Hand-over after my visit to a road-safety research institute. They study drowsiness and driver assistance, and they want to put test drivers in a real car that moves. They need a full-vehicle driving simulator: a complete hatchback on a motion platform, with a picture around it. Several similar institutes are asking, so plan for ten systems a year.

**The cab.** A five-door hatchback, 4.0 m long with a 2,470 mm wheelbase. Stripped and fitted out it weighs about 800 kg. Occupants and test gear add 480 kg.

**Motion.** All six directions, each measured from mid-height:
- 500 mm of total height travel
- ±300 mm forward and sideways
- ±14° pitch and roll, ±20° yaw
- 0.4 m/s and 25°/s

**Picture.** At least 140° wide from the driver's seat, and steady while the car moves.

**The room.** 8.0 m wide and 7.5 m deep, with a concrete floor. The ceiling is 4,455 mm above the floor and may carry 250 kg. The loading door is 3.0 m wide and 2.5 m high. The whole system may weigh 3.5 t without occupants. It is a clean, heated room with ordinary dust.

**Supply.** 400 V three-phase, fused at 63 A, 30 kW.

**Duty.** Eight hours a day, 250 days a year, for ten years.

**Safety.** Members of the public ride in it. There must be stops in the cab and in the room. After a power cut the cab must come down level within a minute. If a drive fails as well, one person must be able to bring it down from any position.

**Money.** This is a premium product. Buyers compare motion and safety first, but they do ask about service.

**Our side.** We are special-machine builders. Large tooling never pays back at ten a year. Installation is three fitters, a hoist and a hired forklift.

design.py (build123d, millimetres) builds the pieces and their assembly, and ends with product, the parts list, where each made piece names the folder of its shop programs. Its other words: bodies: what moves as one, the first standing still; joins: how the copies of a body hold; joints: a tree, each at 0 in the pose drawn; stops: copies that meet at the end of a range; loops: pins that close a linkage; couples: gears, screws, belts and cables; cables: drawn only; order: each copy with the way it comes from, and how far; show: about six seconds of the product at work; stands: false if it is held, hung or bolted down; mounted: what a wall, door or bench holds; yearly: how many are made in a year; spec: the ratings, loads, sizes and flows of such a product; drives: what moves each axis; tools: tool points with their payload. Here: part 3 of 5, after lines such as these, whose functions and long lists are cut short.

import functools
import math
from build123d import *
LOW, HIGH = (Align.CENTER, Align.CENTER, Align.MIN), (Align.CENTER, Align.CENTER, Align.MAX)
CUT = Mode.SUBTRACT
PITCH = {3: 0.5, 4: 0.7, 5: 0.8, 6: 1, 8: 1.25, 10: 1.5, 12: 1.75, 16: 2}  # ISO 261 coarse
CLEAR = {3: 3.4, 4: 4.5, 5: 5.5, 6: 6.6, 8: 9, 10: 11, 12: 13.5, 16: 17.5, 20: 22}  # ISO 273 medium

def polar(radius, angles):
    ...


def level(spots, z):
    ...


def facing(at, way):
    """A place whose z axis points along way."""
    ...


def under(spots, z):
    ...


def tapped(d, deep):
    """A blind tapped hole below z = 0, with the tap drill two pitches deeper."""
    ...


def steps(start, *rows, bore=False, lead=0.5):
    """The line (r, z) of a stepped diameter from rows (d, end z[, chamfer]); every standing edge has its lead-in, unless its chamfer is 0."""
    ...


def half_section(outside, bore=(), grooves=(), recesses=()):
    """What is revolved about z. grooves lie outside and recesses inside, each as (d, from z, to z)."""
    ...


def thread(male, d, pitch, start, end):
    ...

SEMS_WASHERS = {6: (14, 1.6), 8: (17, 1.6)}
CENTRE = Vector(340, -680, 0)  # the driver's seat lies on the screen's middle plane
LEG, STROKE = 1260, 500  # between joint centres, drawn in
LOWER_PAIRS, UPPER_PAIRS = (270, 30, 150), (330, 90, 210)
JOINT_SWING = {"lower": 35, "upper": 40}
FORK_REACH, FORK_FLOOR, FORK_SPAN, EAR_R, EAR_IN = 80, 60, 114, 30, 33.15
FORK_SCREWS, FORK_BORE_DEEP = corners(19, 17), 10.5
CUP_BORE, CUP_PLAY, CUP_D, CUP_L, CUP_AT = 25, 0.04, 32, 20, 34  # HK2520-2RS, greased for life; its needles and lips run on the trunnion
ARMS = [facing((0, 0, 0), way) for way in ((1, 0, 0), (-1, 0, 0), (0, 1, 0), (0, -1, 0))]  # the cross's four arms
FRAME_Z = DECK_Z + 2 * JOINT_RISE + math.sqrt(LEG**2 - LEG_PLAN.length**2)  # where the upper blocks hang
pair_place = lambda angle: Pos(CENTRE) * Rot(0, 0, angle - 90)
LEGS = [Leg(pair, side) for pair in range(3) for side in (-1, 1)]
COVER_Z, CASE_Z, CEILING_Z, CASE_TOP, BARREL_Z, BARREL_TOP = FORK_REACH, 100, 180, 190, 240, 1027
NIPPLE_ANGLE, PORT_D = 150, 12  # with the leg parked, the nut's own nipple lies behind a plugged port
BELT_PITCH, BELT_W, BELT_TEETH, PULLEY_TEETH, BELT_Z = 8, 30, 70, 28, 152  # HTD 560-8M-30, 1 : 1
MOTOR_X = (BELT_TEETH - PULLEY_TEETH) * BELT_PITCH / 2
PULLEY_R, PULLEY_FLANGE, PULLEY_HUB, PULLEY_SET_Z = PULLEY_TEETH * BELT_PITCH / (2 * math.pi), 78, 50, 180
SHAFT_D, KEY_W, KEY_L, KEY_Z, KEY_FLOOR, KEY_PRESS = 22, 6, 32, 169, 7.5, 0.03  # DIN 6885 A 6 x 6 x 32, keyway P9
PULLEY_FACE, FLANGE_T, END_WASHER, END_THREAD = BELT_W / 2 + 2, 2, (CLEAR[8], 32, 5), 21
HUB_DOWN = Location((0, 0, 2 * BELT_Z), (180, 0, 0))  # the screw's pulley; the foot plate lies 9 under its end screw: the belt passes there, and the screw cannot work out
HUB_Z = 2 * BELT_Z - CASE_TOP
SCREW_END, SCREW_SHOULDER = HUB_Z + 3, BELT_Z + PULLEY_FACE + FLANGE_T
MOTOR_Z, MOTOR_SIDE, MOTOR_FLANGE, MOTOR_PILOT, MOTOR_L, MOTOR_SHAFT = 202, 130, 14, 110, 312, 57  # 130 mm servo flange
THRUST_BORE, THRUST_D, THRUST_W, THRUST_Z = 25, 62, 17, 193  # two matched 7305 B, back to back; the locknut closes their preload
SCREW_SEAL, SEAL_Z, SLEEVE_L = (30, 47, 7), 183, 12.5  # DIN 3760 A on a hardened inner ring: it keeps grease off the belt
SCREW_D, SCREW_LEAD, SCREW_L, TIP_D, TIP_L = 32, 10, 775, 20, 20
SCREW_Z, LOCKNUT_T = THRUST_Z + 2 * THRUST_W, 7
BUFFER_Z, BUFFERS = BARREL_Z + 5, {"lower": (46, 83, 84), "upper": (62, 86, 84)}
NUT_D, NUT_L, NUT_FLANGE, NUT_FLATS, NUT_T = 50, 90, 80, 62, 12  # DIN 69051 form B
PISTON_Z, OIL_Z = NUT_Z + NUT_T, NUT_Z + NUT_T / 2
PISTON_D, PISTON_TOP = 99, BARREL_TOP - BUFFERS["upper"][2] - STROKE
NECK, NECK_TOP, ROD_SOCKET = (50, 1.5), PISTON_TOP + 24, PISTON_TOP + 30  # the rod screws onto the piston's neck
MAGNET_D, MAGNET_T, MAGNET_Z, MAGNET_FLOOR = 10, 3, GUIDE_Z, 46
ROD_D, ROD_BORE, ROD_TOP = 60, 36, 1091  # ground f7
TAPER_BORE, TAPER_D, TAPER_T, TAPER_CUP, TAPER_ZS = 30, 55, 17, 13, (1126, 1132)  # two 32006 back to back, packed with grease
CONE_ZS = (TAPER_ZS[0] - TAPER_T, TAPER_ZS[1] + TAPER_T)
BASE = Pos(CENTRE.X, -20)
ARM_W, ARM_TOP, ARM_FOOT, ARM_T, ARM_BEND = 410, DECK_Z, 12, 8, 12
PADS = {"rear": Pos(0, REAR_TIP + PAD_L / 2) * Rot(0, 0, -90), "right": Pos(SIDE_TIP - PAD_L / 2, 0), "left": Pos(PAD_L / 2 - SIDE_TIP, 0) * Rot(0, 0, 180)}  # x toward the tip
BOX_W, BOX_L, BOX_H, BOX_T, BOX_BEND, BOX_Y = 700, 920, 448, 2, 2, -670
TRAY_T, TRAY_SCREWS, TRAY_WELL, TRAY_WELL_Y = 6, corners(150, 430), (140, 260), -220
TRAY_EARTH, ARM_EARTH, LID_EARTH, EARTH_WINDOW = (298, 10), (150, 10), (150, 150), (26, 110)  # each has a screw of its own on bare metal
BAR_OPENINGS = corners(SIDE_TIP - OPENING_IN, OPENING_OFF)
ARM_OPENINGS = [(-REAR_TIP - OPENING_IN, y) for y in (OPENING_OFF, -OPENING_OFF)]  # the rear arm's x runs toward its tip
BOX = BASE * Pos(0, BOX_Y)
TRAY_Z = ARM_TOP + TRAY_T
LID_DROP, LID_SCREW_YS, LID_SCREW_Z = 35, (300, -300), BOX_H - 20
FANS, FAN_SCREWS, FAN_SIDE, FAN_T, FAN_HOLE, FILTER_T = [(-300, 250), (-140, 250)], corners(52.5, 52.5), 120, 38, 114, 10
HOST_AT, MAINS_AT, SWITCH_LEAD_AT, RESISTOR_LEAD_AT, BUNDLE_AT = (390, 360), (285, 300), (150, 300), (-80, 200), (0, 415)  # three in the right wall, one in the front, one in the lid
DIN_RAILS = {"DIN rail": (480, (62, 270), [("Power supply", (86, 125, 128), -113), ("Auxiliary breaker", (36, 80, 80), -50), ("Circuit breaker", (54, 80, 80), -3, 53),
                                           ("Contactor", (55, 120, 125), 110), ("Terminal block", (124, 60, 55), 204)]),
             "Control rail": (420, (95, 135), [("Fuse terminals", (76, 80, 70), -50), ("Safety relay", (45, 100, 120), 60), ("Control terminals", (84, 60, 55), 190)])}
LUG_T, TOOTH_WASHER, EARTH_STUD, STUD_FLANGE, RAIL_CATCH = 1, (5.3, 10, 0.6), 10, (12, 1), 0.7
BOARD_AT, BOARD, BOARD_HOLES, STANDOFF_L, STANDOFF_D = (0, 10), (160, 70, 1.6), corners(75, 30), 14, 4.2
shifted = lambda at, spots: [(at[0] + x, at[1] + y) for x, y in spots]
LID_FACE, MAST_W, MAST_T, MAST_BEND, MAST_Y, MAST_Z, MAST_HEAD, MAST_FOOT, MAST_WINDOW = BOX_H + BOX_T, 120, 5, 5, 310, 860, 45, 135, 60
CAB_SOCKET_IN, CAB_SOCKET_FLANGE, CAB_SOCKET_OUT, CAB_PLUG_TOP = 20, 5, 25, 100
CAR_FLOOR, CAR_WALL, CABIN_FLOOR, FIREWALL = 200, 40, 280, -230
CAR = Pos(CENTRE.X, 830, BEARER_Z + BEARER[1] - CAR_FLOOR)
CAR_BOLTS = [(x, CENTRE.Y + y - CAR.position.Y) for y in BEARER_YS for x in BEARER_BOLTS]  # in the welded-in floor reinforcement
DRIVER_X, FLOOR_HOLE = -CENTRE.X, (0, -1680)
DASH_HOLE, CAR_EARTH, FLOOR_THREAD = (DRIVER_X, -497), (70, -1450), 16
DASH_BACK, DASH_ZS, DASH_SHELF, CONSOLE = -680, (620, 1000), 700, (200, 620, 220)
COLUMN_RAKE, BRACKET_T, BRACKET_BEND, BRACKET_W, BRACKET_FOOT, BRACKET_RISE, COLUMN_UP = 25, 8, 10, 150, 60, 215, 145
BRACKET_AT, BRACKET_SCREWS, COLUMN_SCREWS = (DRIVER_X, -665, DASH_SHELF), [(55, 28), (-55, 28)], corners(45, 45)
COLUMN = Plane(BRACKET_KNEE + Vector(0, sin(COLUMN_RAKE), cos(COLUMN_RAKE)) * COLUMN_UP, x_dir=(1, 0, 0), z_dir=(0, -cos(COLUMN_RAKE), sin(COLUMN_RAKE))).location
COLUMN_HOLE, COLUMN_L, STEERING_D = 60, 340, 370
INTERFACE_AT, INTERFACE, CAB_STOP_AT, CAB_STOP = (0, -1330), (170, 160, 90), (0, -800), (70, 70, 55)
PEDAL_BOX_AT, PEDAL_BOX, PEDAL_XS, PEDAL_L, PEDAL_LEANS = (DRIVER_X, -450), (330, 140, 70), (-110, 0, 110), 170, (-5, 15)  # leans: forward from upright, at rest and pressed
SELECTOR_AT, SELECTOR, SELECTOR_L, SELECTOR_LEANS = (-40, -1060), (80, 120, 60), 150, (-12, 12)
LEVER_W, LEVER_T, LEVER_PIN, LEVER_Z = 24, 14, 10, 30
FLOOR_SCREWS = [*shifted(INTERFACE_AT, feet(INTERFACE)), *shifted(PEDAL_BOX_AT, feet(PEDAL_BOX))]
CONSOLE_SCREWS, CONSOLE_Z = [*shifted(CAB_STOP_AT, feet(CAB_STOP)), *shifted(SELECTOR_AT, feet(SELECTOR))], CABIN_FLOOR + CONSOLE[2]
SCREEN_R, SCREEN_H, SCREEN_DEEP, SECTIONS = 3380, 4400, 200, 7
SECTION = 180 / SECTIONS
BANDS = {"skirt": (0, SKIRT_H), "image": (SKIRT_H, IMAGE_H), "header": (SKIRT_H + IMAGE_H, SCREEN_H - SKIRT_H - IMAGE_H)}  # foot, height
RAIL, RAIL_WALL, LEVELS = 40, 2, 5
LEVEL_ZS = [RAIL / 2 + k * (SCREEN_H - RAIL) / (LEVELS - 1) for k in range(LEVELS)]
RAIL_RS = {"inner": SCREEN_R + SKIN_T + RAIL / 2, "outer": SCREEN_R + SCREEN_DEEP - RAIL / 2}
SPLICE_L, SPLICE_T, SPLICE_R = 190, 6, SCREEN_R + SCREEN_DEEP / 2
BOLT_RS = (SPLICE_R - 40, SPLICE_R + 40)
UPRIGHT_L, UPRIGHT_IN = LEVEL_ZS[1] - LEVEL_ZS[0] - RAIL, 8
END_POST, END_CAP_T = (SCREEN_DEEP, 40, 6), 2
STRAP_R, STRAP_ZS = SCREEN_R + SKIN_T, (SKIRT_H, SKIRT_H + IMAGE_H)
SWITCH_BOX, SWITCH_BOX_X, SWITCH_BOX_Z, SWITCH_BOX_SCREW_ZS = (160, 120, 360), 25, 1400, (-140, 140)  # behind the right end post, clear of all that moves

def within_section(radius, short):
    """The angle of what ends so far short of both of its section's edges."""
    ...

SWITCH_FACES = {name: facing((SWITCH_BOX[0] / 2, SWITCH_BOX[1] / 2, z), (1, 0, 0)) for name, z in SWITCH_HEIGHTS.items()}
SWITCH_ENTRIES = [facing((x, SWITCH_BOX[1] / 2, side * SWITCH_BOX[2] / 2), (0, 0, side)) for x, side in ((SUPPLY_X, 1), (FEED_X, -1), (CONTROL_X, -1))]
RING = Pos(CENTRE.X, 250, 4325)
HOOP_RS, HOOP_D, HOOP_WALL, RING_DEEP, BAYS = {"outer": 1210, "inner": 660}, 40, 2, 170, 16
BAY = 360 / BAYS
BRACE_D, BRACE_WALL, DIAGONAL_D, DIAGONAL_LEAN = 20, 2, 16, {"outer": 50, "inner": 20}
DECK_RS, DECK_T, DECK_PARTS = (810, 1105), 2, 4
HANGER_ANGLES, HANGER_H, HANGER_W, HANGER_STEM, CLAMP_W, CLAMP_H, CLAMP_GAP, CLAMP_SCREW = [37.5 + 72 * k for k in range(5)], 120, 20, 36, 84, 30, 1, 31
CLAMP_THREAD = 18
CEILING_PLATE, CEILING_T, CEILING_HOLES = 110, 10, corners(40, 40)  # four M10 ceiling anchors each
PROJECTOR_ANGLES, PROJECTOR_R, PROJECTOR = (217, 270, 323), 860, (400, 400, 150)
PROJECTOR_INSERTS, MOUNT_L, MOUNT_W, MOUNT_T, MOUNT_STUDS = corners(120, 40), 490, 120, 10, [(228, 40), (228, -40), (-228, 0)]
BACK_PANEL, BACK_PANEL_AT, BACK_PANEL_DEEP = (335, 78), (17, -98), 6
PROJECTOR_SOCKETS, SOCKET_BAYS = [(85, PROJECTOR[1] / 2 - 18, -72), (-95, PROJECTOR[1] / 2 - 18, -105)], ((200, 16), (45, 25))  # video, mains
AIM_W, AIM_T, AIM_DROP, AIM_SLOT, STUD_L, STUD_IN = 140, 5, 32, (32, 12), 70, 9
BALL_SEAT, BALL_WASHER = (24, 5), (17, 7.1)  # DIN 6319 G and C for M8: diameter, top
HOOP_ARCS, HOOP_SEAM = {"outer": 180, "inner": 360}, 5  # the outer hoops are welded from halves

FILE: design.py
def make_deck():
    with BuildPart() as deck:
        with BuildSketch():
            Circle(DECK_RS[1])
            Circle(DECK_RS[0], mode=CUT)
            Rectangle(DECK_RS[1], DECK_RS[1], align=Align.MIN, mode=Mode.INTERSECT)
        extrude(amount=DECK_T)
    return deck.part


def make_hanger(stem):
    """The clamp's upper half with its stem, or its cap. The hoop runs along z, y is up."""
    with BuildPart() as hanger:
        with BuildSketch() as outline:
            with Locations((0, CLAMP_GAP / 2)):
                Rectangle(CLAMP_W, CLAMP_H, align=(Align.CENTER, Align.MIN))
                if stem:
                    Rectangle(HANGER_STEM, HANGER_H - CLAMP_GAP / 2, align=(Align.CENTER, Align.MIN))
            if stem:
                fillet(outline.vertices().group_by(Axis.Y)[1].sort_by(Axis.X)[1:3], 8)
            Circle(HOOP_D / 2, mode=CUT)
        extrude(amount=HANGER_W / 2, both=True)
        with Locations(*[facing((x, CLAMP_GAP / 2, 0), (0, -1, 0)) for x in (CLAMP_SCREW, -CLAMP_SCREW)]):
            add(tapped(8, CLAMP_THREAD), mode=CUT) if stem else Cylinder(CLEAR[8] / 2, CLAMP_H, align=HIGH, mode=CUT)
    return hanger.part


def make_ceiling_plate():
    with BuildPart() as plate:
        with BuildSketch():
            RectangleRounded(CEILING_PLATE, CEILING_PLATE, 5)
            with Locations(*CEILING_HOLES):
                Circle(6, mode=CUT)
        extrude(amount=CEILING_T)
    return plate.part


def make_mount_bar():
    with BuildPart() as bar:
        with BuildSketch():
            RectangleRounded(MOUNT_L, MOUNT_W, 5)
            with Locations(*MOUNT_STUDS):
                Circle(4, mode=CUT)
        extrude(amount=MOUNT_T)
    return bar.part


def make_projector_bracket():
    with BuildPart() as bracket:
        with BuildSketch():
            RectangleRounded(MOUNT_L, AIM_W, 5)
            with Locations(*PROJECTOR_INSERTS):
                Circle(CLEAR[6] / 2, mode=CUT)
            with Locations(*MOUNT_STUDS):
                SlotOverall(*AIM_SLOT, rotation=90, mode=CUT)
        extrude(amount=AIM_T)
    return bracket.part


def make_mount_stud():
    with BuildPart() as stud:
        Cylinder(4, STUD_L, align=HIGH)
    return stud.part


def make_spherical_washer():
    """Washer and seat are drawn in one"""
    with BuildPart() as washer:
        revolve(half_section(steps(0, BALL_SEAT, BALL_WASHER), steps(0, (9.6, BALL_SEAT[1]), (8.4, BALL_WASHER[1]), bore=True, lead=0)), axis=Axis.Z)
    return washer.part


def make_projector():
    """Hung by its feet on z = 0; it throws toward -y, and its sockets face +y."""
    wide, deep, high = PROJECTOR
    with BuildPart() as projector:
        Box(wide, deep, high, align=HIGH)
        fillet(projector.edges().filter_by(Axis.Z), 15)
        with Locations((BACK_PANEL_AT[0], deep / 2, BACK_PANEL_AT[1])):
            Box(BACK_PANEL[0], 2 * BACK_PANEL_DEEP, BACK_PANEL[1], mode=CUT)
        for socket, (bay_w, bay_h) in zip(PROJECTOR_SOCKETS, SOCKET_BAYS):
            with Locations(socket):
                Box(bay_w, 24, bay_h, align=(Align.CENTER, Align.MIN, Align.CENTER), mode=CUT)
        with Locations(*[(side * wide / 2, deep / 2, -30 - 18 * k) for side in (1, -1) for k in range(6)]):
            Box(16, 185, 8, align=(Align.CENTER, Align.MAX, Align.CENTER), mode=CUT)  # louvres, round the rear corners
        with Locations(facing((0, -deep / 2, -0.6 * high), (0, -1, 0))):
            Cylinder(52, 45, align=LOW)
            with Locations((0, 0, 45)):
                Cylinder(44, 8, align=HIGH, mode=CUT)
        with Locations(*PROJECTOR_INSERTS):
            Hole(3, 14)
    return projector.part


# ---- Where the copies stand ----
def each(frames, spots):
    """Every spot in every frame; a spot is a place or a point."""
    return [frame * (spot if isinstance(spot, Location) else Pos(*spot)) for frame in frames for spot in spots]


def lifted(*heights):
    return [Pos(0, 0, z) for z in heights]


CYLINDERS, SWIVELS = [leg.place for leg in LEGS], [leg.swivel for leg in LEGS]
MOTORS = each(CYLINDERS, [(MOTOR_X, 0, 0)])
SHAFTS = each(CYLINDERS, [HUB_DOWN, (MOTOR_X, 0, 0)])  # the screw's, then the motor's
PULLEY_ENDS = each(CYLINDERS, under([(0, 0)], HUB_Z) + under([(MOTOR_X, 0)], BELT_Z - PULLEY_FACE))
FRAME_FORKS = [fork for leg in LEGS for fork in (leg.foot_fork, leg.head_fork)]
LEG_FORKS = [fork for leg in LEGS for fork in (leg.low_fork, leg.top_fork)]
CROSSES = [cross for leg in LEGS for cross in (leg.foot_cross, leg.head_cross)]
CROSS_ARMS = each(CROSSES, ARMS)  # at each joint the frame fork's two, then the leg fork's two
FORK_SCREW_SEATS = level(FORK_SCREWS, -FORK_FLOOR - FORK_BORE_DEEP)
TAPERS = each(SWIVELS, [*under([(0, 0)], TAPER_ZS[0]), *lifted(TAPER_ZS[1])])
THRUSTS = each(CYLINDERS, [*under([(0, 0)], THRUST_Z + THRUST_W), *lifted(THRUST_Z + THRUST_W)])
OVERTRAVEL = 20  # the switches are set to open this far before the buffers; the legs creep on over the lower ones to park
SWITCH_REACH = 18  # a switch is open while the magnet is this near its middle
SWITCH_ZS = (MAGNET_Z + OVERTRAVEL - SWITCH_REACH, MAGNET_Z + STROKE - OVERTRAVEL + SWITCH_REACH)

CORNERS = [pair_place(angle) * Pos(0, 0, FRAME_Z) for angle in UPPER_PAIRS]
right_wall = lambda at, out=0: BOX * facing((BOX_W / 2 + out, *at), (1, 0, 0))
LID_SEATS = [BOX * facing((side * BOX_W / 2, y, LID_SCREW_Z), (side, 0, 0)) for side in (1, -1) for y in LID_SCREW_YS]
SWITCHES = Pos(SPLICE_R + SWITCH_BOX_X, 0, SWITCH_BOX_Z)
CAB_SOCKET = BOX * Pos(*BUNDLE_AT, LID_FACE)
LOOP_GLANDS = [BOX * facing((0, MAST_Y, MAST_Z), (0, -1, 0)), *each([CAR], under([FLOOR_HOLE], CAR_FLOOR))]
GLANDS = [right_wall(MAINS_AT), *each([SWITCHES], SWITCH_ENTRIES[:2]), CAR * Pos(*FLOOR_HOLE, CABIN_FLOOR)]
SMALL_GLANDS = [right_wall(SWITCH_LEAD_AT), BOX * facing((RESISTOR_LEAD_AT[0], BOX_L / 2, RESISTOR_LEAD_AT[1]), (0, 1, 0)), SWITCHES * SWITCH_ENTRIES[2]]
on_switch_box = lambda name, out=0: SWITCHES * SWITCH_FACES[name] * Pos(0, 0, out)
FAN_PLACES = [BOX * Plane((BOX_W / 2 - BOX_T, *at), x_dir=(0, 1, 0), z_dir=(-1, 0, 0)).location for at in FANS]
on_tray = lambda spots, up=0: each([BOX], level(spots, TRAY_Z + up))
BOARD_Z = STANDOFF_L - TRAY_T
OPENINGS = each([BASE], level(BAR_OPENINGS, ARM_TOP)) + each([BASE * Rot(0, 0, -90)], level(ARM_OPENINGS, ARM_TOP))
EARTHS = [BOX * Pos(*TRAY_EARTH, TRAY_Z), BOX * Pos(*ARM_EARTH, ARM_TOP), CAR * Pos(*CAR_EARTH, CABIN_FLOOR) * Rot(0, 0, 180), BOX * Location((*LID_EARTH, BOX_H - STUD_FLANGE[1]), (180, 0, 0))]

STEERING = CAR * Pos(*BRACKET_AT)
CAB_STOP_PLACE, SELECTOR_PLACE = each([CAR], level([CAB_STOP_AT, SELECTOR_AT], CONSOLE_Z))
INTERFACE_PLACE, PEDAL_BOX_PLACE = each([CAR], level([INTERFACE_AT, PEDAL_BOX_AT], CABIN_FLOOR))
PEDALS = {name: PEDAL_BOX_PLACE * Pos(x, 0, LEVER_Z) * Rot(-PEDAL_LEANS[0], 0, 0) for name, x in zip(("clutch", "brake", "throttle"), PEDAL_XS)}
GEAR_LEVER = SELECTOR_PLACE * Pos(0, 0, LEVER_Z)
SEAT_Y, BENCH_Y = -1080, -1730

SCREEN = [Rot(0, 0, (k + 0.5) * SECTION - 90) for k in range(SECTIONS)]
SEAMS = [Rot(0, 0, k * SECTION - 90) for k in range(1, SECTIONS)]
UPRIGHTS = [Rot(0, 0, side * within_section(RAIL_RS["inner"], UPRIGHT_IN + RAIL / 2) / 2) * Pos(0, RAIL_RS["inner"], z + RAIL / 2) for side in (1, -1) for z in LEVEL_ZS[:-1]]
SPLICES = [Rot(0, 0, side * SECTION / 2) * Plane((0, SPLICE_R, z), x_dir=(0, 1, 0), z_dir=(side, 0, 0)).location for side in (1, -1) for z in LEVEL_ZS]
END_POSTS = [Pos(side * SPLICE_R, -END_POST[1] / 2) for side in (1, -1)]
SPLICE_BOLTS = [(r, z) for z in LEVEL_ZS for r in BOLT_RS]

STATIONS = [RING * Rot(0, 0, k * BAY) for k in range(BAYS)]
QUARTERS = [RING * Rot(0, 0, k * 360 / DECK_PARTS) for k in range(DECK_PARTS)]
HANGERS = [RING * Rot(0, 0, angle) * Pos(HOOP_RS["outer"], 0) * Rot(90, 0, 0) for angle in HANGER_ANGLES]
DECK_UNDER = -RING_DEEP - BRACE_D / 2 - DECK_T
MOUNTS = [RING * Rot(0, 0, angle - 90) * Pos(0, PROJECTOR_R, DECK_UNDER - MOUNT_T) for angle in PROJECTOR_ANGLES]
PROJECTORS = each(MOUNTS, lifted(-AIM_DROP))
AIM_SEATS = each(PROJECTORS, level(MOUNT_STUDS, AIM_T)) + each(PROJECTORS, under(MOUNT_STUDS, 0))  # over the brackets, then under them

# ---- The pieces ----
def made(folder, material, finish, *threads):
    return {"folder": folder, "material": material, "finish": finish, **({"threads": list(threads)} if threads else {})}


def bought(name, finish, material, grams, *threads, **more):
    return {"bought": name, "finish": finish, "material": material, "grams": grams, **({"threads": list(threads)} if threads else {}), **more}


def on_axis(male, d, pitch, z0, z1):
    return thread(male, d, pitch, (0, 0, z0), (0, 0, z1))


def tapped_holes(d, spots, z0, z1):
    return [thread(False, d, PITCH[d], (x, y, z0), (x, y, z1)) for x, y in spots]


STEEL, PLATE_STEEL, C45, ALUMINIUM, SHEET_ALUMINIUM = "mild steel S235", "structural steel S355", "steel C45", "aluminium 6061-T6", "aluminium 5052-H32"
BLACK, WHITE, DARK, GREY, CAR_PAINT, GLASS = "#141414 paint", "#e8e8e8 paint", "#2b2b2b paint", "#454545 paint", "#3c3c3e paint", "#16191c plastic"
SERVO = "AC servo motor 400 V 4.7 kW, 3000 rpm, 15 N m, 30 N m peak, 130 mm flange, with 24 V 16 N m brake and absolute encoder"
BALL_SCREW = f"ball screw and nut {SCREW_D} x {SCREW_LEAD}, thread {SCREW_L} long, 47.1 kN"
NEEDLES, THRUST, TAPER = "drawn-cup needle bearing sealed at both ends and greased, 25 x 32 x 20", "angular contact ball bearing 7305 B, 25 x 62 x 17, matched for a preloaded pair", "taper roller bearing 32006, 30 x 55 x 17"
HATCHBACK, TORQUE_MOTOR = "five-door hatchback without engine and tank, suspension locked, floor reinforced", "steering torque motor 48 V 400 W, 15 N m peak, with encoder"
ISOLATOR, STOP, CAB_STOP_NAME = "lockable rotary isolator 3-pole 400 V 63 A with auxiliary contact, 22 mm panel mounting", "emergency stop button 22 mm, 2 NC", "emergency stop button in a box, 2 NC"
KEY_SWITCH, ENCLOSURE = "key switch 22 mm, 10 A, spring return, 1 NO and 2 NC", "plastic switch enclosure 160 x 120 x 360 with screwed cover"
PEDAL_SET, GEAR_SELECTOR = "pedal box with three sprung pedals, travel sensors and a 1 kN brake load cell", "sequential gear selector, sprung to its middle, with two switches"
GLAND, SMALL_GLAND, HOST = "cable gland M40 x 1.5 with locknut", "cable gland M20 x 1.5 with locknut", "keyed 12-pole socket for network and stop loop, 22 mm panel mounting"
LOOP_GLAND, CAB_CONNECTOR = "bell-mouth cable gland M40 x 1.5 with strain clamp and locknut", "keyed hybrid connector M40: 230 V, 10 mm2 earth, network and eight signal poles"
LEG_SELECTOR = "rotary cam switch 22 mm, 10 A, one pole, off and six ways"
SCREWS = {"Lower block bolt": "M16x70", "Upper block bolt": "M16x45", "Frame fork screw": "M10x25", "Leg fork screw": "M10x25", "Cover screw": "M8x35", "Tie screw": "M8x80",
          "Trunnion screw": "M8x45", "Lug screw": "M6x16", "Tension screw": "M6x30", "Mast screw": "M6x16",
          "Nut screw": "M8x35", "Cap screw": "M8x50", "Swivel lid screw": "M8x25", "Clamp screw": "M5x25", "Motor screw": "M8x25", "Tray screw": "M8x16", "Module screw": "M5x10", "Rail screw": "M5x6", "Earth screw": "M5x8",
          "Resistor screw": "M5x12", "Switch box screw": "M6x10", "Board screw": "M3x8", "Fan screw": "M4x20", "Car bolt": "M12x35", "Bracket screw": "M8x20", "Column screw": "M8x20", "Wheel screw": "M12x35",
          "Cab screw": "M5x12", "Splice bolt": "M8x25", "Hanger screw": "M8x45", "Projector screw": "M6x16"}
WINDOWS, LAMPS = ["Rear window", "Right front window", "Left front window", "Right rear window", "Left rear window"], ["Right tail lamp", "Left tail lamp", "Right head lamp", "Left head lamp"]

PIECES = {
    "Cross bar": made("cross_bar", STEEL, BLACK), "Rear arm": made("rear_arm", STEEL, BLACK),
    **{f"{pad.title()} pad": made(f"{pad}_pad", PLATE_STEEL, BLACK) for pad in PADS},
    "Lower joint block": made("lower_joint_block", C45, BLACK), "Upper joint block": made("upper_joint_block", C45, BLACK),
    "Frame fork": made("fork", C45, BLACK), "Leg fork": made("fork", C45, WHITE),
    "Cross": made("cross", "alloy steel 42CrMo4", "blackened steel"), "Trunnion": made("trunnion", "case-hardening steel 16MnCr5", "steel"),
    "Foot plate": made("foot_plate", ALUMINIUM, WHITE), "Belt cover": made("belt_cover", ALUMINIUM, WHITE), "Belt case": made("belt_case", ALUMINIUM, WHITE), "Motor plate": made("motor_plate", C45, "blackened steel"),
    "Bearing housing": made("bearing_housing", ALUMINIUM, WHITE, on_axis(False, 68, 1.5, BUFFER_Z, SCREW_Z + 2)),
    "Clamp ring": made("clamp_ring", C45, "blackened steel", on_axis(True, 68, 1.5, SCREW_Z, BUFFER_Z)),
    "Tension lug": made("tension_lug", STEEL, "blackened steel"), "Striker plate": made("striker_plate", ALUMINIUM, "aluminium"),
    "Piston": made("piston", ALUMINIUM, "aluminium", on_axis(True, *NECK, NECK_TOP, PISTON_TOP + 4)),
    "Guide key": made("guide_key", "acetal (POM)", "white plastic"), "Tip support": made("tip_support", "acetal (POM)", "white plastic"),
    "Rod": made("rod", "hardened shaft steel", "chrome", on_axis(False, *NECK, PISTON_TOP, ROD_SOCKET - 4), on_axis(False, 40, 1.5, ROD_TOP, ROD_TOP - 31)),
    **{f"{end.title()} buffer": made(f"{end}_buffer", "TPU", "#a5481e plastic") for end in BUFFERS}, "Barrel": made("barrel", "aluminium 6063-T6", WHITE), "Front cap": made("front_cap", ALUMINIUM, WHITE),
    "Swivel spindle": made("swivel_spindle", "alloy steel 42CrMo4", "steel", on_axis(True, 40, 1.5, ROD_TOP - 28, ROD_TOP - 4), on_axis(True, TAPER_BORE, 1.5, CONE_ZS[1] - 1, CONE_ZS[1] + 9)),
    "Swivel housing": made("swivel_housing", ALUMINIUM, WHITE), "Swivel lid": made("swivel_lid", C45, WHITE),
    "Left hood half": made("left_hood_half", "steel DC01", DARK), "Right hood half": made("right_hood_half", "steel DC01", DARK),
    "Box tray": made("box_tray", STEEL, DARK), "Plain box wall": made("plain_box_wall", "steel DC01", DARK),
    "Fitted box wall": made("fitted_box_wall", "steel DC01", DARK), "Box lid": made("box_lid", "steel DC01", DARK), "Cable mast": made("cable_mast", STEEL, DARK),
    "Brake board": made("brake_board", "FR4", "green plastic"),
    "Corner plate": made("corner_plate", PLATE_STEEL, BLACK), "Side beam": made("side_beam", PLATE_STEEL, BLACK), "Bearer": made("bearer", PLATE_STEEL, BLACK),
    "Steering bracket": made("steering_bracket", STEEL, BLACK),
    "Skirt panel": made("skirt_panel", SHEET_ALUMINIUM, GREY), "Image panel": made("image_panel", SHEET_ALUMINIUM, "#f2f2f2 paint"), "Header panel": made("header_panel", SHEET_ALUMINIUM, DARK),
    "Level strap": made("level_strap", SHEET_ALUMINIUM, DARK),
    **{name: made(name.lower().replace(" ", "_"), STEEL, DARK) for name in (
        "Inner rail", "Outer rail", "Splice plate", "Screen foot", "Screen post", "Edge upright", "Outer hoop", "Inner hoop", "Ring post", "Ring spoke",
        "Outer diagonal", "Inner diagonal", "Hanger", "Hanger cap", "Ceiling plate", "Mount bar", "Projector bracket")},
    **{name: made(name.lower().replace(" ", "_"), STEEL, GREY) for name in ("End post", "End cap", "Ring deck")},

    **{name: {"bought": f"ISO4762 {size}", "finish": "blackened steel"} for name, size in SCREWS.items()},
    "Hood screw": {"bought": "ISO7380 M5x10", "finish": "blackened steel"}, "Box lid screw": {"bought": "ISO7380 M5x16", "finish": "blackened steel"},
    "Pulley screw": {"bought": "ISO10642 M8x25", "finish": "blackened steel"},
    "Plate screw": bought("socket screw M8 x 20 with captive washer", "blackened steel", "steel", 15, on_axis(True, 8, PITCH[8], 0, SEMS_WASHERS[8][1] - 20)),
    "End post screw": bought("socket screw M6 x 16 with captive washer", "blackened steel", "steel", 7, on_axis(True, 6, PITCH[6], 0, SEMS_WASHERS[6][1] - 16)),
    "Earth stud": bought("earthing weld stud M5 x 10 with 12 mm flange", "copper", "steel", 2.4, on_axis(True, 5, PITCH[5], 0, EARTH_STUD)), "Earth nut": {"bought": "ISO4032 M5"}, "Mast nut": {"bought": "ISO4032 M6"},
    "Pulley set screw": {"bought": "ISO4026 M6x10"}, "Port plug": {"bought": "ISO4026 M12x12"}, "Splice nut": {"bought": "ISO4032 M8"}, "Standoff": {"bought": "STANDOFF M3x14"},
    "Block dowel": {"bought": "ISO2338 10x28"}, "Cover dowel": {"bought": "ISO2338 6x24"}, "Switch magnet": {"bought": "MAGNET 10x3"},
    "Rivet nut": bought("blind rivet nut M5, flat head, sheet 0.5-3, steel", "zinc steel", "steel", 2, on_axis(False, 5, PITCH[5], -6.5, -12)),
    "Thrust washer": bought("PTFE-lined thrust washer 26 x 44 x 1.5", "bronze", "steel", 11),
    "Needle cup": bought(NEEDLES, "steel", "bearing steel 100Cr6", 38),
    "Tip circlip": bought("shaft circlip DIN 471 20 x 1.2, groove 19 x 1.3", "blackened steel", "spring steel", 1.3),
    "Thrust bearing outer ring": bought(THRUST, "steel", "bearing steel 100Cr6", 110), "Thrust bearing inner ring": bought(THRUST, "steel", "bearing steel 100Cr6", 120),
    "Swivel bearing cup": bought(TAPER, "steel", "bearing steel 100Cr6", 56), "Swivel bearing cone": bought(TAPER, "steel", "bearing steel 100Cr6", 114),
    "Screw locknut": bought("self-locking shaft nut M25 x 1.5, 38 x 7", "steel", "steel", 28, on_axis(False, THRUST_BORE, 1.5, 0, LOCKNUT_T)),
    "Swivel locknut": bought("self-locking shaft nut M30 x 1.5, 45 x 7", "steel", "steel", 38, on_axis(False, TAPER_BORE, 1.5, 0, LOCKNUT_T)),
    "Seal sleeve": bought("hardened and ground inner ring LR 25 x 30 x 12.5", "steel", "bearing steel 100Cr6", 20),
    "Screw seal": bought("rotary shaft seal 30 x 47 x 7, type A, nbr", "black rubber", "rubber NBR", 15), "Swivel seal": bought("rotary shaft seal 40 x 55 x 7, type A, nbr", "black rubber", "rubber NBR", 17),
    "Ball screw": bought(BALL_SCREW, "steel", "bearing steel 100Cr6", 5020, on_axis(True, THRUST_BORE, 1.5, SCREW_SHOULDER, THRUST_Z - SLEEVE_L + 1), *tapped_holes(8, [(0, 0)], SCREW_END, SCREW_END + END_THREAD)),
    "Ball nut": bought(BALL_SCREW, "steel", "bearing steel 100Cr6", 935, thread(False, 6, 1, *level(polar(NUT_FLATS / 2, [NIPPLE_ANGLE]) + polar(NUT_FLATS / 2 - 8, [NIPPLE_ANGLE]), OIL_Z))),
    "Wear band": bought("piston wear band 100 x 97 x 15, split", "brown plastic", "PTFE", 22, flexible=True),
    "Rod bush": bought("wrapped composite bush 60 x 65 x 30", "bronze", "steel", 110), "Rod wiper": bought("rod wiper 60 x 70 x 7, metal cased", "black rubber", "rubber NBR", 20),
    "Grease nipple": bought("funnel grease nipple M6, DIN 3405 A", "zinc steel", "steel", 2, on_axis(True, 6, 1, 0, -6)),
    "Breather": bought("sintered breather plug M12", "brass", "brass", 14, on_axis(True, 12, 1.75, 0, -8)),
    "End switch": bought("magnetic cylinder switch 24 V, normally closed, with clamp for a 6.5 mm track", "black plastic", "PA6", 4),
    "Servo motor": bought(SERVO, "black paint", "steel", 17500), "Servo shaft": bought(SERVO, "steel", "steel", 450, *tapped_holes(8, [(0, 0)], MOTOR_Z - MOTOR_SHAFT, MOTOR_Z - MOTOR_SHAFT + END_THREAD)),
    **{name: bought(f"timing pulley HTD 8M, 28 teeth, 30 mm belt, bore 22, keyway, {flanges}", "blackened steel", "steel", grams, thread(False, 6, 1, (PULLEY_HUB / 2, 0, PULLEY_SET_Z), (KEY_FLOOR + KEY_W, 0, PULLEY_SET_Z)))
       for name, flanges, grams in (("Pulley", "two flanges", 1100), ("Motor pulley", "one flange", 1030))},
    "Cable clamp": bought("twin cable clamp for 14 and 9 mm, two halves drawn shut by one screw", "black plastic", "PA6", 30),
    "Arm grommet": bought("edge grommet 90 x 60 for 8 mm plate", "black rubber", "rubber EPDM", 20), "Well grommet": bought("edge grommet 140 x 260 for 14 mm plate", "black rubber", "rubber EPDM", 70),
    "Shaft key": bought("parallel key DIN6885 A 6 x 6 x 32", "steel", C45, 9), "Pulley washer": bought("hardened countersunk shaft end washer 9 x 32 x 5", "blackened steel", "steel", 26),
    "Belt": bought("timing belt round-tooth 8 mm, 30 wide, endless, 560 long, 70 teeth", "black rubber", "rubber", 100),

    "Servo drive": bought("servo drive 400 V 5 kW, 24 A peak, EtherCAT, safe torque off, DC link terminals, low-voltage operation from 48 V, dynamic brake", "dark grey plastic", "aluminium", 2700),
    "Mains filter": bought("three-phase mains filter 400 V 75 A", "aluminium", "aluminium", 3200),
    "Braking resistor": bought("braking resistor 27 ohm 3 kW in a steel cage, with thermostat", "zinc steel", "steel", 7500),
    "Circuit breaker": bought("circuit breaker 3-pole 400 V 32 A", "white plastic", "PA6", 380), "Contactor": bought("contactor 3-pole 400 V 65 A, 24 V coil", "grey plastic", "PA6", 950),
    "Auxiliary breaker": bought("residual-current circuit breaker with overload trip, 230 V 10 A, 30 mA", "white plastic", "PA6", 210),
    "Terminal block": bought("rail terminal block 16 mm2, ten poles, four of them bridged earth terminals", "grey plastic", "PA6", 430), "DIN rail": bought("top-hat rail 35 x 7.5, 480 long", "zinc steel", "steel", 170),
    "Control terminals": bought("rail terminal block 2.5 mm2, two tiers, 32 poles", "grey plastic", "PA6", 230), "Control rail": bought("top-hat rail 35 x 7.5, 420 long", "zinc steel", "steel", 150),
    "Fuse terminals": bought("rail fuse terminal block 24 V, eight branches with 5 x 20 fuses of 1 to 10 A and their return terminals", "black plastic", "PA6", 210),
    "Park converter": bought("isolated DC converter 24 V to 48 V 150 W, with enable input", "aluminium", "aluminium", 500),
    "Link diode": bought("blocking diode module 1600 V 10 A, with fuse and terminal cover", "black plastic", "PA6", 90),
    "Cab socket": bought(CAB_CONNECTOR, "nickel", "zinc", 160, on_axis(True, 40, 1.5, 0, -CAB_SOCKET_IN), on_axis(True, 40, 1.5, CAB_SOCKET_FLANGE, CAB_SOCKET_OUT)),
    "Cab socket nut": bought(CAB_CONNECTOR, "nickel", "brass", 24, on_axis(False, 40, 1.5, 0, 5)),
    "Cab plug": bought(CAB_CONNECTOR, "nickel", "zinc", 380, on_axis(False, 40, 1.5, CAB_SOCKET_FLANGE, CAB_SOCKET_OUT + 3)),
    "Loop gland": bought(LOOP_GLAND, "nickel", "brass", 260, on_axis(True, 40, 1.5, 0, -14)), "Loop gland nut": bought(LOOP_GLAND, "nickel", "brass", 24, on_axis(False, 40, 1.5, 0, 5)),
    "Host socket": bought(HOST, "nickel", "zinc", 55, on_axis(True, 22, 1, 0, -22)), "Host socket nut": bought(HOST, "nickel", "brass", 8, on_axis(False, 22, 1, 0, 4)),
    "Safety relay": bought("safety relay 24 V, two channels, instant contacts and two delays", "yellow plastic", "PA6", 350),
    "Motion controller": bought("motion controller 24 V 30 W, EtherCAT master", "grey paint", "aluminium", 1100),
    "Power supply": bought("rail power supply 230 V to 24 V 480 W", "aluminium", "aluminium", 1500),
    "Battery unit": bought("uninterruptible supply 24 V 40 A with charger, 30 A fuse and 5 Ah lead battery", "grey paint", "steel", 4800),
    "Earth lug": bought("crimp ring lug 10 mm2, M5", "zinc steel", "copper", 4),
    "Earth washer": bought("serrated lock washer DIN 6798 A 5.3", "zinc steel", "spring steel", 0.25),
    "Fan": bought("axial fan 120 x 120 x 38, 24 V 6 W", "black plastic", "PBT-GF30", 260, *tapped_holes(4, FAN_SCREWS, 0, 12)),
    "Fan filter": bought("finger guard with filter mat for a 120 mm fan", "black plastic", "PA6", 55),
    "Switch box": bought(ENCLOSURE, GREY, "PC", 520), "Switch box cover": bought(ENCLOSURE, GREY, "PC", 150),
    "Lowering key": bought(KEY_SWITCH, "chrome", "zinc", 40, on_axis(True, 22, 1, 0, -14)), "Key contacts": bought(KEY_SWITCH, "grey plastic", "PA6", 45, on_axis(False, 22, 1, 0, -14)),
    "Leg selector": bought(LEG_SELECTOR, "black plastic", "PA6", 35, on_axis(True, 22, 1, 0, -14)), "Selector contacts": bought(LEG_SELECTOR, "grey plastic", "PA6", 130, on_axis(False, 22, 1, 0, -14)),
    "Isolator handle": bought(ISOLATOR, "red plastic", "PA6", 60, on_axis(True, 22, 1, 0, -14)), "Isolator contacts": bought(ISOLATOR, "grey plastic", "PA6", 220, on_axis(False, 22, 1, 0, -14)),
    "Stop button": bought(STOP, "red plastic", "PA6", 40, on_axis(True, 22, 1, 0, -14)), "Stop contacts": bought(STOP, "grey plastic", "PA6", 45, on_axis(False, 22, 1, 0, -14)),
    "Gland": bought(GLAND, "black plastic", "PA6", 55, on_axis(True, 40, 1.5, 0, -14)), "Gland nut": bought(GLAND, "black plastic", "PA6", 10, on_axis(False, 40, 1.5, 0, 9.5)),
    "Small gland": bought(SMALL_GLAND, "black plastic", "PA6", 10, on_axis(True, 20, 1.5, 0, -7)), "Small gland nut": bought(SMALL_GLAND, "black plastic", "PA6", 2, on_axis(False, 20, 1.5, 0, 4.5)),

    "Car body": bought(HATCHBACK, CAR_PAINT, "steel", 590000, *tapped_holes(12, CAR_BOLTS, CAR_FLOOR, CAR_FLOOR + 40),
                       *tapped_holes(5, [*FLOOR_SCREWS, CAR_EARTH], CABIN_FLOOR, CABIN_FLOOR - 12),
                       *[thread(False, 40, 1.5, (*FLOOR_HOLE, z), (*FLOOR_HOLE, z + way * FLOOR_THREAD)) for z, way in ((CABIN_FLOOR, -1), (CAR_FLOOR, 1))]),
    "Windscreen": bought("laminated windscreen of the hatchback", GLASS, "glass", 12000),
    **{name: bought(HATCHBACK, GLASS, "glass", 3500) for name in WINDOWS},
    **{name: bought(HATCHBACK, "#261618 plastic" if "tail" in name else "#b9bec4 plastic", "PC", 1500) for name in LAMPS},
    "Number plate": bought(HATCHBACK, "black plastic", "ABS", 250), "Mirror glass": bought(HATCHBACK, "chrome", "glass", 80),
    "Tyre": bought(HATCHBACK, "black rubber", "rubber", 7500), "Rim": bought(HATCHBACK, "aluminium", "aluminium", 7500), "Brake disc": bought(HATCHBACK, "blackened steel", "cast iron", 5000),
    "Dashboard": bought(HATCHBACK, "black plastic", "PP", 30000, *tapped_holes(8, shifted(BRACKET_AT, BRACKET_SCREWS), DASH_SHELF, DASH_SHELF - 20),
                        *tapped_holes(5, CONSOLE_SCREWS, CONSOLE_Z, CONSOLE_Z - 12)),
    "Front seat": bought(HATCHBACK, "dark grey plastic", "steel", 17000), "Rear seat": bought(HATCHBACK, "dark grey plastic", "steel", 22000),
    "Steering motor": bought(TORQUE_MOTOR, "black paint", "aluminium", 5000, *tapped_holes(8, COLUMN_SCREWS, -BRACKET_T, -BRACKET_T - 16)),
    "Steering shaft": bought(TORQUE_MOTOR, "steel", "steel", 2400, on_axis(False, 12, 1.75, COLUMN_L, COLUMN_L - 30)),
    "Steering wheel": bought("steering wheel 370 mm", "black plastic", "aluminium", 2000),
    "Cab interface": bought("cab interface 230 V 500 W: CAN, pedal and gear inputs, 48 V steering drive with safe torque off, 12 V supply", "grey paint", "aluminium", 2200),
    "Cab stop box": bought(CAB_STOP_NAME, "yellow plastic", "PC", 150), "Cab stop button": bought(CAB_STOP_NAME, "red plastic", "PA6", 30),
    "Pedal box": bought(PEDAL_SET, "black paint", "aluminium", 4500), "Pedal": bought(PEDAL_SET, "steel", "steel", 600),
    "Gear selector": bought(GEAR_SELECTOR, "black paint", "aluminium", 900), "Gear lever": bought(GEAR_SELECTOR, "black plastic", "aluminium", 280),
    "Mount stud": {"bought": f"ROD M8x{STUD_L}"}, "Stud locknut": {"bought": "ISO4035 M8"}, "Aiming nut": {"bought": "ISO4032 M8"},
    "Spherical washer": bought("spherical washer with wide seat for M8, DIN 6319 C and G", "blackened steel", "steel", 16),
    "Projector": bought("laser projector 230 V 400 W, 5000 lumen, throw ratio 0.75 to 0.95, vertical lens shift 60 %", "#333333 plastic", "PC-ABS", 11000, *tapped_holes(6, PROJECTOR_INSERTS, 0, -14)),
}

# ---- Bodies, joins and joints. Legs are numbered 1 to 6 ----
PER_LEG = {"Frame fork": 2, "Leg fork": 2, "Frame fork screw": 8, "Leg fork screw": 8, "Cross": 2, "Trunnion": 8, "Thrust washer": 8, "Needle cup": 8, "Trunnion screw": 8,
           "Cover screw": 8, "Cover dowel": 2, "Tie screw": 6, "Thrust bearing outer ring": 2, "Thrust bearing inner ring": 2, "Nut screw": 6, "Wear band": 2, "Guide key": 2,
           "Lug screw": 2, "End switch": 2, "Cap screw": 6, "Swivel bearing cup": 2, "Swivel bearing cone": 2, "Swivel lid screw": 4, "Plate screw": 4, "Motor screw": 4,
           "Shaft key": 2, "Pulley set screw": 2, "Pulley washer": 2, "Pulley screw": 2, "Hood screw": 4}
NUMBERS = range(1, len(LEGS) + 1)
FOOT, HEAD = (1, 2, 3, 4), (5, 6, 7, 8)  # a leg's cross arms and fork screws at either end
CROSS_SET, KEY_SET, BUFFER_SET = ("Trunnion", "Trunnion screw", "Thrust washer"), ("Shaft key", "Pulley set screw", "Pulley washer", "Pulley screw"), ("Lower buffer", "Upper buffer")


def lot(name, count, n=1):
    """The n-th lot of so many copies."""
    return [f"{name}-{(n - 1) * count + k}" for k in range(1, count + 1)]


def firsts(*names):
    return [f"{name}-1" for name in names]


def of_leg(n, *names, only=None):
    lots = [lot(name, PER_LEG.get(name, 1), n) for name in names]
    return [copy for copies in lots for k, copy in enumerate(copies, 1) if not only or k in only]


def leg_bodies(n):
    return {f"lower cross {n}": of_leg(n, "Cross", only=[1]) + of_leg(n, *CROSS_SET, only=FOOT),
            f"cylinder {n}": of_leg(n, "Barrel", "Foot plate", "Belt cover", "Cover screw", "Cover dowel", "Belt case", "Tie screw", "Bearing housing", "Thrust bearing outer ring", "Clamp ring", *BUFFER_SET,
                                    "Screw seal", "Tension lug", "Lug screw", "Tension screw", "Port plug", "Breather", "End switch", "Front cap", "Cap screw", "Rod bush", "Rod wiper", "Motor plate", "Plate screw", "Servo motor", "Motor screw",
                                    "Belt", "Cable clamp", "Clamp screw", "Left hood half", "Right hood half", "Hood screw")
            + of_leg(n, "Leg fork", only=[1]) + of_leg(n, "Leg fork screw", only=FOOT) + of_leg(n, "Needle cup", only=FOOT[2:]),
            f"screw {n}": of_leg(n, "Ball screw", "Thrust bearing inner ring", "Seal sleeve", "Screw locknut", "Tip support", "Tip circlip", "Pulley") + of_leg(n, *KEY_SET, only=[1]),
            f"rotor {n}": of_leg(n, "Servo shaft", "Motor pulley") + of_leg(n, *KEY_SET, only=[2]),
            f"rod {n}": of_leg(n, "Rod", "Ball nut", "Grease nipple", "Striker plate", "Nut screw", "Piston", "Wear band", "Guide key", "Switch magnet", "Swivel spindle", "Swivel bearing cone", "Swivel locknut"),
            f"swivel {n}": of_leg(n, "Swivel housing", "Swivel bearing cup", "Swivel seal", "Swivel lid", "Swivel lid screw")
            + of_leg(n, "Leg fork", only=[2]) + of_leg(n, "Leg fork screw", only=HEAD) + of_leg(n, "Needle cup", only=HEAD[2:]),
            f"upper cross {n}": of_leg(n, "Cross", only=[2]) + of_leg(n, *CROSS_SET, only=HEAD)}


EARTH_SET = ("Earth lug", "Earth washer", "Earth screw")
FLOOR_FITTINGS = [f"Gland-{len(GLANDS)}", *(f"{name}-3" for name in EARTH_SET)]
RAIL_COPIES = {rail: [copy for name, _, *xs in units for copy in lot(name, len(xs))] for rail, (_, _, units) in DIN_RAILS.items()}
CAR_COPIES = firsts("Car body", *WINDOWS, *LAMPS, "Number plate", "Dashboard", "Rear seat") + lot("Mirror glass", 2) + lot("Tyre", 4) + lot("Rim", 4) + lot("Brake disc", 4) + lot("Front seat", 2)
BODIES = {"base": ["Cross bar-1"],
          "platform": lot("Corner plate", 3) + lot("Side beam", 3) + lot("Bearer", 2) + lot("Upper joint block", 3) + lot("Block dowel", 6, 2) + lot("Upper block bolt", 12) + lot("Car bolt", 8)
          + [copy for n in NUMBERS for copy in of_leg(n, "Frame fork", only=[2]) + of_leg(n, "Frame fork screw", only=HEAD) + of_leg(n, "Needle cup", only=HEAD[:2])]
          + CAR_COPIES + firsts("Windscreen", "Steering bracket", "Steering motor", "Cab interface", "Cab stop box", "Cab stop button", "Pedal box", "Gear selector")
          + lot("Bracket screw", 2) + lot("Column screw", 4) + lot("Cab screw", 8) + FLOOR_FITTINGS + ["Loop gland-2"],
          **{f"{name} pedal": lot("Pedal", 1, n) for n, name in enumerate(PEDALS, 1)}, "gear lever": firsts("Gear lever"),
          "steering wheel": firsts("Steering shaft", "Steering wheel", "Wheel screw"),
          **{name: copies for n in NUMBERS for name, copies in leg_bodies(n).items()}}


def joined(how, ones, others):
    """Each of ones to its own of the others, or all of them to a single one."""
    return [[one, others[k * len(others) // len(ones)], how] for k, one in enumerate(ones)]


def leg_joins(n):
    """The thrust washers are bonded on, so that they stay put while a cross is slid into its forks."""
    forks = [fork for end in (1, 2) for fork in of_leg(n, "Frame fork", "Leg fork", only=[end])]
    return (joined("glue", of_leg(n, "Thrust washer"), of_leg(n, "Cross")) + joined("press", of_leg(n, "Needle cup"), forks)
            + joined("press", of_leg(n, "Swivel bearing cup", "Swivel seal"), of_leg(n, "Swivel housing")) + joined("press", of_leg(n, "Screw seal"), of_leg(n, "Bearing housing"))
            + joined("press", of_leg(n, "Shaft key"), of_leg(n, "Ball screw", "Servo shaft")) + joined("press", of_leg(n, "Guide key"), of_leg(n, "Piston")) + joined("snap", of_leg(n, "Wear band"), of_leg(n, "Piston"))
            + joined("press", of_leg(n, "Cover dowel"), of_leg(n, "Belt case")) + joined("press", of_leg(n, "Rod bush", "Rod wiper"), of_leg(n, "Front cap"))
            + joined("glue", of_leg(n, *BUFFER_SET), of_leg(n, "Bearing housing", "Front cap")) + joined("glue", of_leg(n, "Switch magnet"), of_leg(n, "Piston"))
            + joined("snap", of_leg(n, "Tip circlip"), of_leg(n, "Ball screw")) + joined("clamp", of_leg(n, "End switch"), of_leg(n, "Barrel")) + joined("weld", of_leg(n, "Left hood half"), of_leg(n, "Right hood half")))


def uprights(n):
    """A section's edge uprights, each with the levels at its two ends."""
    return zip(lot("Edge upright", len(UPRIGHTS), n), 2 * [(k, k + 1) for k in range(LEVELS - 1)])


def section_welds(n):
    rails = [lot(name, LEVELS, n) for name in ("Inner rail", "Outer rail")]
    plates = lot("Splice plate", 2 * LEVELS, n)
    return ([weld for ends in (plates[:LEVELS], plates[LEVELS:]) for rail in rails for weld in joined("weld", ends, rail)]
            + joined("weld", rails[1], lot("Screen post", 1, n)) + joined("weld", [rail[0] for rail in rails], lot("Screen foot", 1, n))
            + [[upright, rails[0][k], "weld"] for upright, ends in uprights(n) for k in ends])


def band_panel(z, n):
    return next(f"{band.title()} panel-{n}" for band, (foot, high) in BANDS.items() if foot <= z < foot + high)


def section_bonds(n):
    """The panels to the rails and uprights, and the straps to the panels on both sides of each seam."""
    bonds = [[band_panel(z, n), rail, "glue"] for z, rail in zip(LEVEL_ZS, lot("Inner rail", LEVELS, n))]
    bonds += [[strap, band_panel(z + side, n), "glue"] for strap, z in zip(lot("Level strap", 2, n), STRAP_ZS) for side in (1, -1)]
    return bonds + [[panel, upright, "glue"] for upright, ends in uprights(n) for panel in sorted({band_panel(LEVEL_ZS[k], n) for k in ends})]


def outer_hoops(angle):
    """The upper and the lower half hoop at this angle."""
    return lot("Outer hoop", 2, int((angle - HOOP_SEAM) % 360 // 180) + 1)


def ring_welds():
    inner, welds = lot("Inner hoop", 2), joined("weld", outer_hoops(0), outer_hoops(180))
    for n in range(1, BAYS + 1):
        outer, braces = outer_hoops((n - 1) * BAY), [*lot("Ring post", 2, n), f"Outer diagonal-{n}", f"Inner diagonal-{n}"]
        welds += [[brace, hoop, "weld"] for brace, hoops in zip(braces, (outer, inner, outer_hoops((n - 0.5) * BAY), inner)) for hoop in hoops]
        for others in (outer, inner, lot("Ring deck", 2, (n - 1) * DECK_PARTS // BAYS + 1)):
            welds += joined("weld", lot("Ring spoke", 2, n), others)
    return welds + [[f"Mount bar-{n}", f"Ring deck-{2 * (angle * DECK_PARTS // 360 + 1)}", "weld"] for n, angle in enumerate(PROJECTOR_ANGLES, 1)]


JOINS = [*joined("weld", firsts("Rear arm", "Right pad", "Left pad"), firsts("Cross bar")), ["Rear pad-1", "Rear arm-1", "weld"],
         *joined("press", lot("Block dowel", 12), lot("Lower joint block", 3) + lot("Upper joint block", 3)),
         *joined("weld", firsts("Plain box wall", "Fitted box wall"), firsts("Box tray")), ["Plain box wall-1", "Fitted box wall-1", "weld"],
         *joined("crimp", lot("Rivet nut", 4), firsts("Fitted box wall", "Plain box wall")), *joined("press", lot("Standoff", 4), firsts("Box tray")),
         *[[f"Side beam-{k + 1}", f"Corner plate-{(k - j) % 3 + 1}", "weld"] for k in range(3) for j in (0, 1)],
         ["Bearer-1", "Corner plate-2", "weld"], ["Bearer-2", "Corner plate-1", "weld"], ["Bearer-2", "Corner plate-3", "weld"],
         ["Windscreen-1", "Car body-1", "glue"], ["Earth stud-1", "Box lid-1", "weld"], *[join for rail, units in RAIL_COPIES.items() for join in joined("snap", units, firsts(rail))],
         *[join for n in NUMBERS for join in leg_joins(n)], *[join for n in range(1, SECTIONS + 1) for join in section_welds(n) + section_bonds(n)],
         *joined("weld", lot("End cap", 2), lot("End post", 2)), *ring_welds(),
         *joined("weld", lot("Ceiling plate", 5), lot("Hanger", 5))]


def hinge(name, on, moves, at, axis, reach=None):
    return {"name": name, "type": "hinge", "on": on, "moves": moves, "at": at, "axis": axis, **({"range": reach} if reach else {})}


def swing(end, axis, fixed, moving):
    """A pin's range lies evenly about the pose in which its two sides stand straight; parked, they stand a little bent."""
    bent = math.degrees(math.asin(fixed.cross(moving).dot(axis) * math.copysign(1, fixed.dot(moving))))
    return [round(side * JOINT_SWING[end] - bent) for side in (-1, 1)]


def leg_joints(n, leg):
    seat_way, foot_way, head_way = (Plane(place).z_dir for place in (leg.foot_fork, leg.foot_cross, leg.head_cross))
    return [hinge(f"lower pin {n}", "base", f"lower cross {n}", leg.foot, leg.foot_pin, swing("lower", leg.foot_pin, seat_way, foot_way)),
            hinge(f"lower fork {n}", f"lower cross {n}", f"cylinder {n}", leg.foot, leg.y, swing("lower", leg.y, foot_way, leg.z)),
            {"name": f"leg {n}", "type": "slide", "on": f"cylinder {n}", "moves": f"rod {n}", "at": leg.at(0, 0, BARREL_TOP), "axis": leg.z, "range": [0, STROKE]},
            hinge(f"screw {n}", f"cylinder {n}", f"screw {n}", leg.at(0, 0, THRUST_Z + THRUST_W), leg.z),
            hinge(f"rotor {n}", f"cylinder {n}", f"rotor {n}", leg.at(MOTOR_X, 0, MOTOR_Z), leg.z),
            hinge(f"swivel {n}", f"rod {n}", f"swivel {n}", leg.at(0, 0, TAPER_ZS[0]), leg.z),
            hinge(f"upper fork {n}", f"swivel {n}", f"upper cross {n}", leg.head, leg.top_pin, swing("upper", leg.top_pin, leg.z, head_way))]


WHEEL_AXIS, PEDAL_TRAVEL = Plane(STEERING * COLUMN), PEDAL_LEANS[1] - PEDAL_LEANS[0]
# joint: body, place, range, the lever and its case
CONTROLS = {**{name: (f"{name} pedal", place, [0, PEDAL_TRAVEL], [f"Pedal-{n}", "Pedal box-1"]) for n, (name, place) in enumerate(PEDALS.items(), 1)},
            "gear": ("gear lever", GEAR_LEVER, list(SELECTOR_LEANS), firsts("Gear lever", "Gear selector"))}
JOINTS = [*[joint for n, leg in enumerate(LEGS, 1) for joint in leg_joints(n, leg)],
          hinge("upper pin 1", "upper cross 1", "platform", LEGS[0].head, LEGS[0].head_pin, swing("upper", LEGS[0].head_pin, Plane(LEGS[0].head_cross).z_dir, Plane(LEGS[0].head_fork).z_dir)),
          hinge("steering", "platform", "steering wheel", WHEEL_AXIS.origin, WHEEL_AXIS.z_dir, [-540, 540]),
          *[{**hinge(name, "platform", body, place.position, (-1, 0, 0), reach), "holds_by": "hand"} for name, (body, place, reach, _) in CONTROLS.items()]]
# The other five upper pins close the loops. Each is one hinge like the first, given as its two needle cups
LOOPS = [{"between": [f"upper cross {n}", "platform"], "at": leg.head + leg.head_pin * side * (CUP_AT + CUP_L / 2), "axis": leg.head_pin} for n, leg in enumerate(LEGS[1:], 2) for side in (1, -1)]
COUPLES = [couple for n in NUMBERS for couple in (
    {"follows": f"screw {n}", "drive": f"leg {n}", "ratio": -360 / SCREW_LEAD, "between": of_leg(n, "Ball screw", "Ball nut"), "unit": True},
    {"follows": f"rotor {n}", "drive": f"screw {n}", "between": of_leg(n, "Motor pulley", "Pulley"), "belt": f"Belt-{n}"})]
STOPS = [{"joint": f"leg {n}", "at": at, "between": of_leg(n, *pieces)} for n in NUMBERS for at, pieces in zip((0, STROKE), zip(("Striker plate", "Piston"), BUFFER_SET))]
STOPS += [{"joint": name, "at": at, "between": copies} for name, (_, _, reach, copies) in CONTROLS.items() for at in reach]
# 15 N m rated and 30 N m peak on a 10 mm lead at 89 %; 3000 rpm. The 16 N m brake holds over 10 kN. The belt pulls 840 N at most, under a tenth of what breaks it
DRIVES = [*[{"joint": f"leg {n}", "by": of_leg(n, "Servo motor", "Servo shaft"), "rated": 8300, "peak": 16500, "speed": 500, "brake": True} for n in NUMBERS],
          {"joint": "steering", "by": firsts("Steering motor", "Steering shaft"), "rated": 8, "peak": 15, "speed": 700}]

PIVOT, NEUTRAL = Vector(CENTRE.X, CENTRE.Y, FRAME_Z), 320


def cue(seconds, steering=0, heave=NEUTRAL, surge=0, sway=0, pitch=0, roll=0, yaw=0, **controls):
    pose = Pos(PIVOT + (sway, surge, heave)) * Rot(pitch, roll, yaw) * Pos(-PIVOT)
    strokes = {f"leg {n}": round(((pose * Pos(leg.head)).position - leg.foot).length - LEG, 1) for n, leg in enumerate(LEGS, 1)}
    return {"move": {**strokes, "steering": steering, **dict.fromkeys(CONTROLS, 0), **controls}, "seconds": seconds}


SHOW = [cue(1, clutch=PEDAL_TRAVEL, gear=SELECTOR_LEANS[0]), cue(0.9, surge=120, pitch=9, throttle=PEDAL_TRAVEL), cue(1.1, steering=200, sway=-110, roll=10, yaw=8, throttle=8),
        cue(1.4, steering=-200, sway=110, roll=-10, yaw=-8, throttle=8), cue(1, surge=-120, pitch=-9, brake=15), cue(1, heave=0)]

# ---- Order of assembly ----
UP, DOWN = Vector(0, 0, 1), Vector(0, 0, -1)


def put(copies, way=None, travel=None, **more):
    return {"put": copies, **({"from": way, "travel": travel} if way else {}), **more}


def group(name, steps, *way):
    """Built aside, then put as one."""
    return [{"group": name, "steps": steps}, put([f"@{name}"], *way)]


def along(place, axis=(0, 0, 1)):
    return Plane(place).from_local_coords(Vector(axis)) - place.position


def arm_steps(n, arms, *names, travel=55):
    """What goes in along a leg's cross arms, each from outside its fork."""
    return [put(of_leg(n, name, only=[arm]), along(CROSS_ARMS[8 * (n - 1) + arm - 1]), travel) for arm in arms for name in names]


def pin_steps(n, arms, travel=55):
    return arm_steps(n, arms, "Trunnion", "Trunnion screw", travel=travel)


def cupped_fork(n, name, end, arms, way):
    """A fork has its needle cups pressed in on the bench."""
    return group(f"{name.lower()} {n}.{end}", [put(of_leg(n, name, only=[end])), *arm_steps(n, arms, "Needle cup")], way, 20)


def cross_steps(n, end, arms, way):
    return group(f"cross {n}.{end}", [put(of_leg(n, "Cross", only=[end])), *arm_steps(n, arms, "Thrust washer")], way, 80) + pin_steps(n, arms[2:])
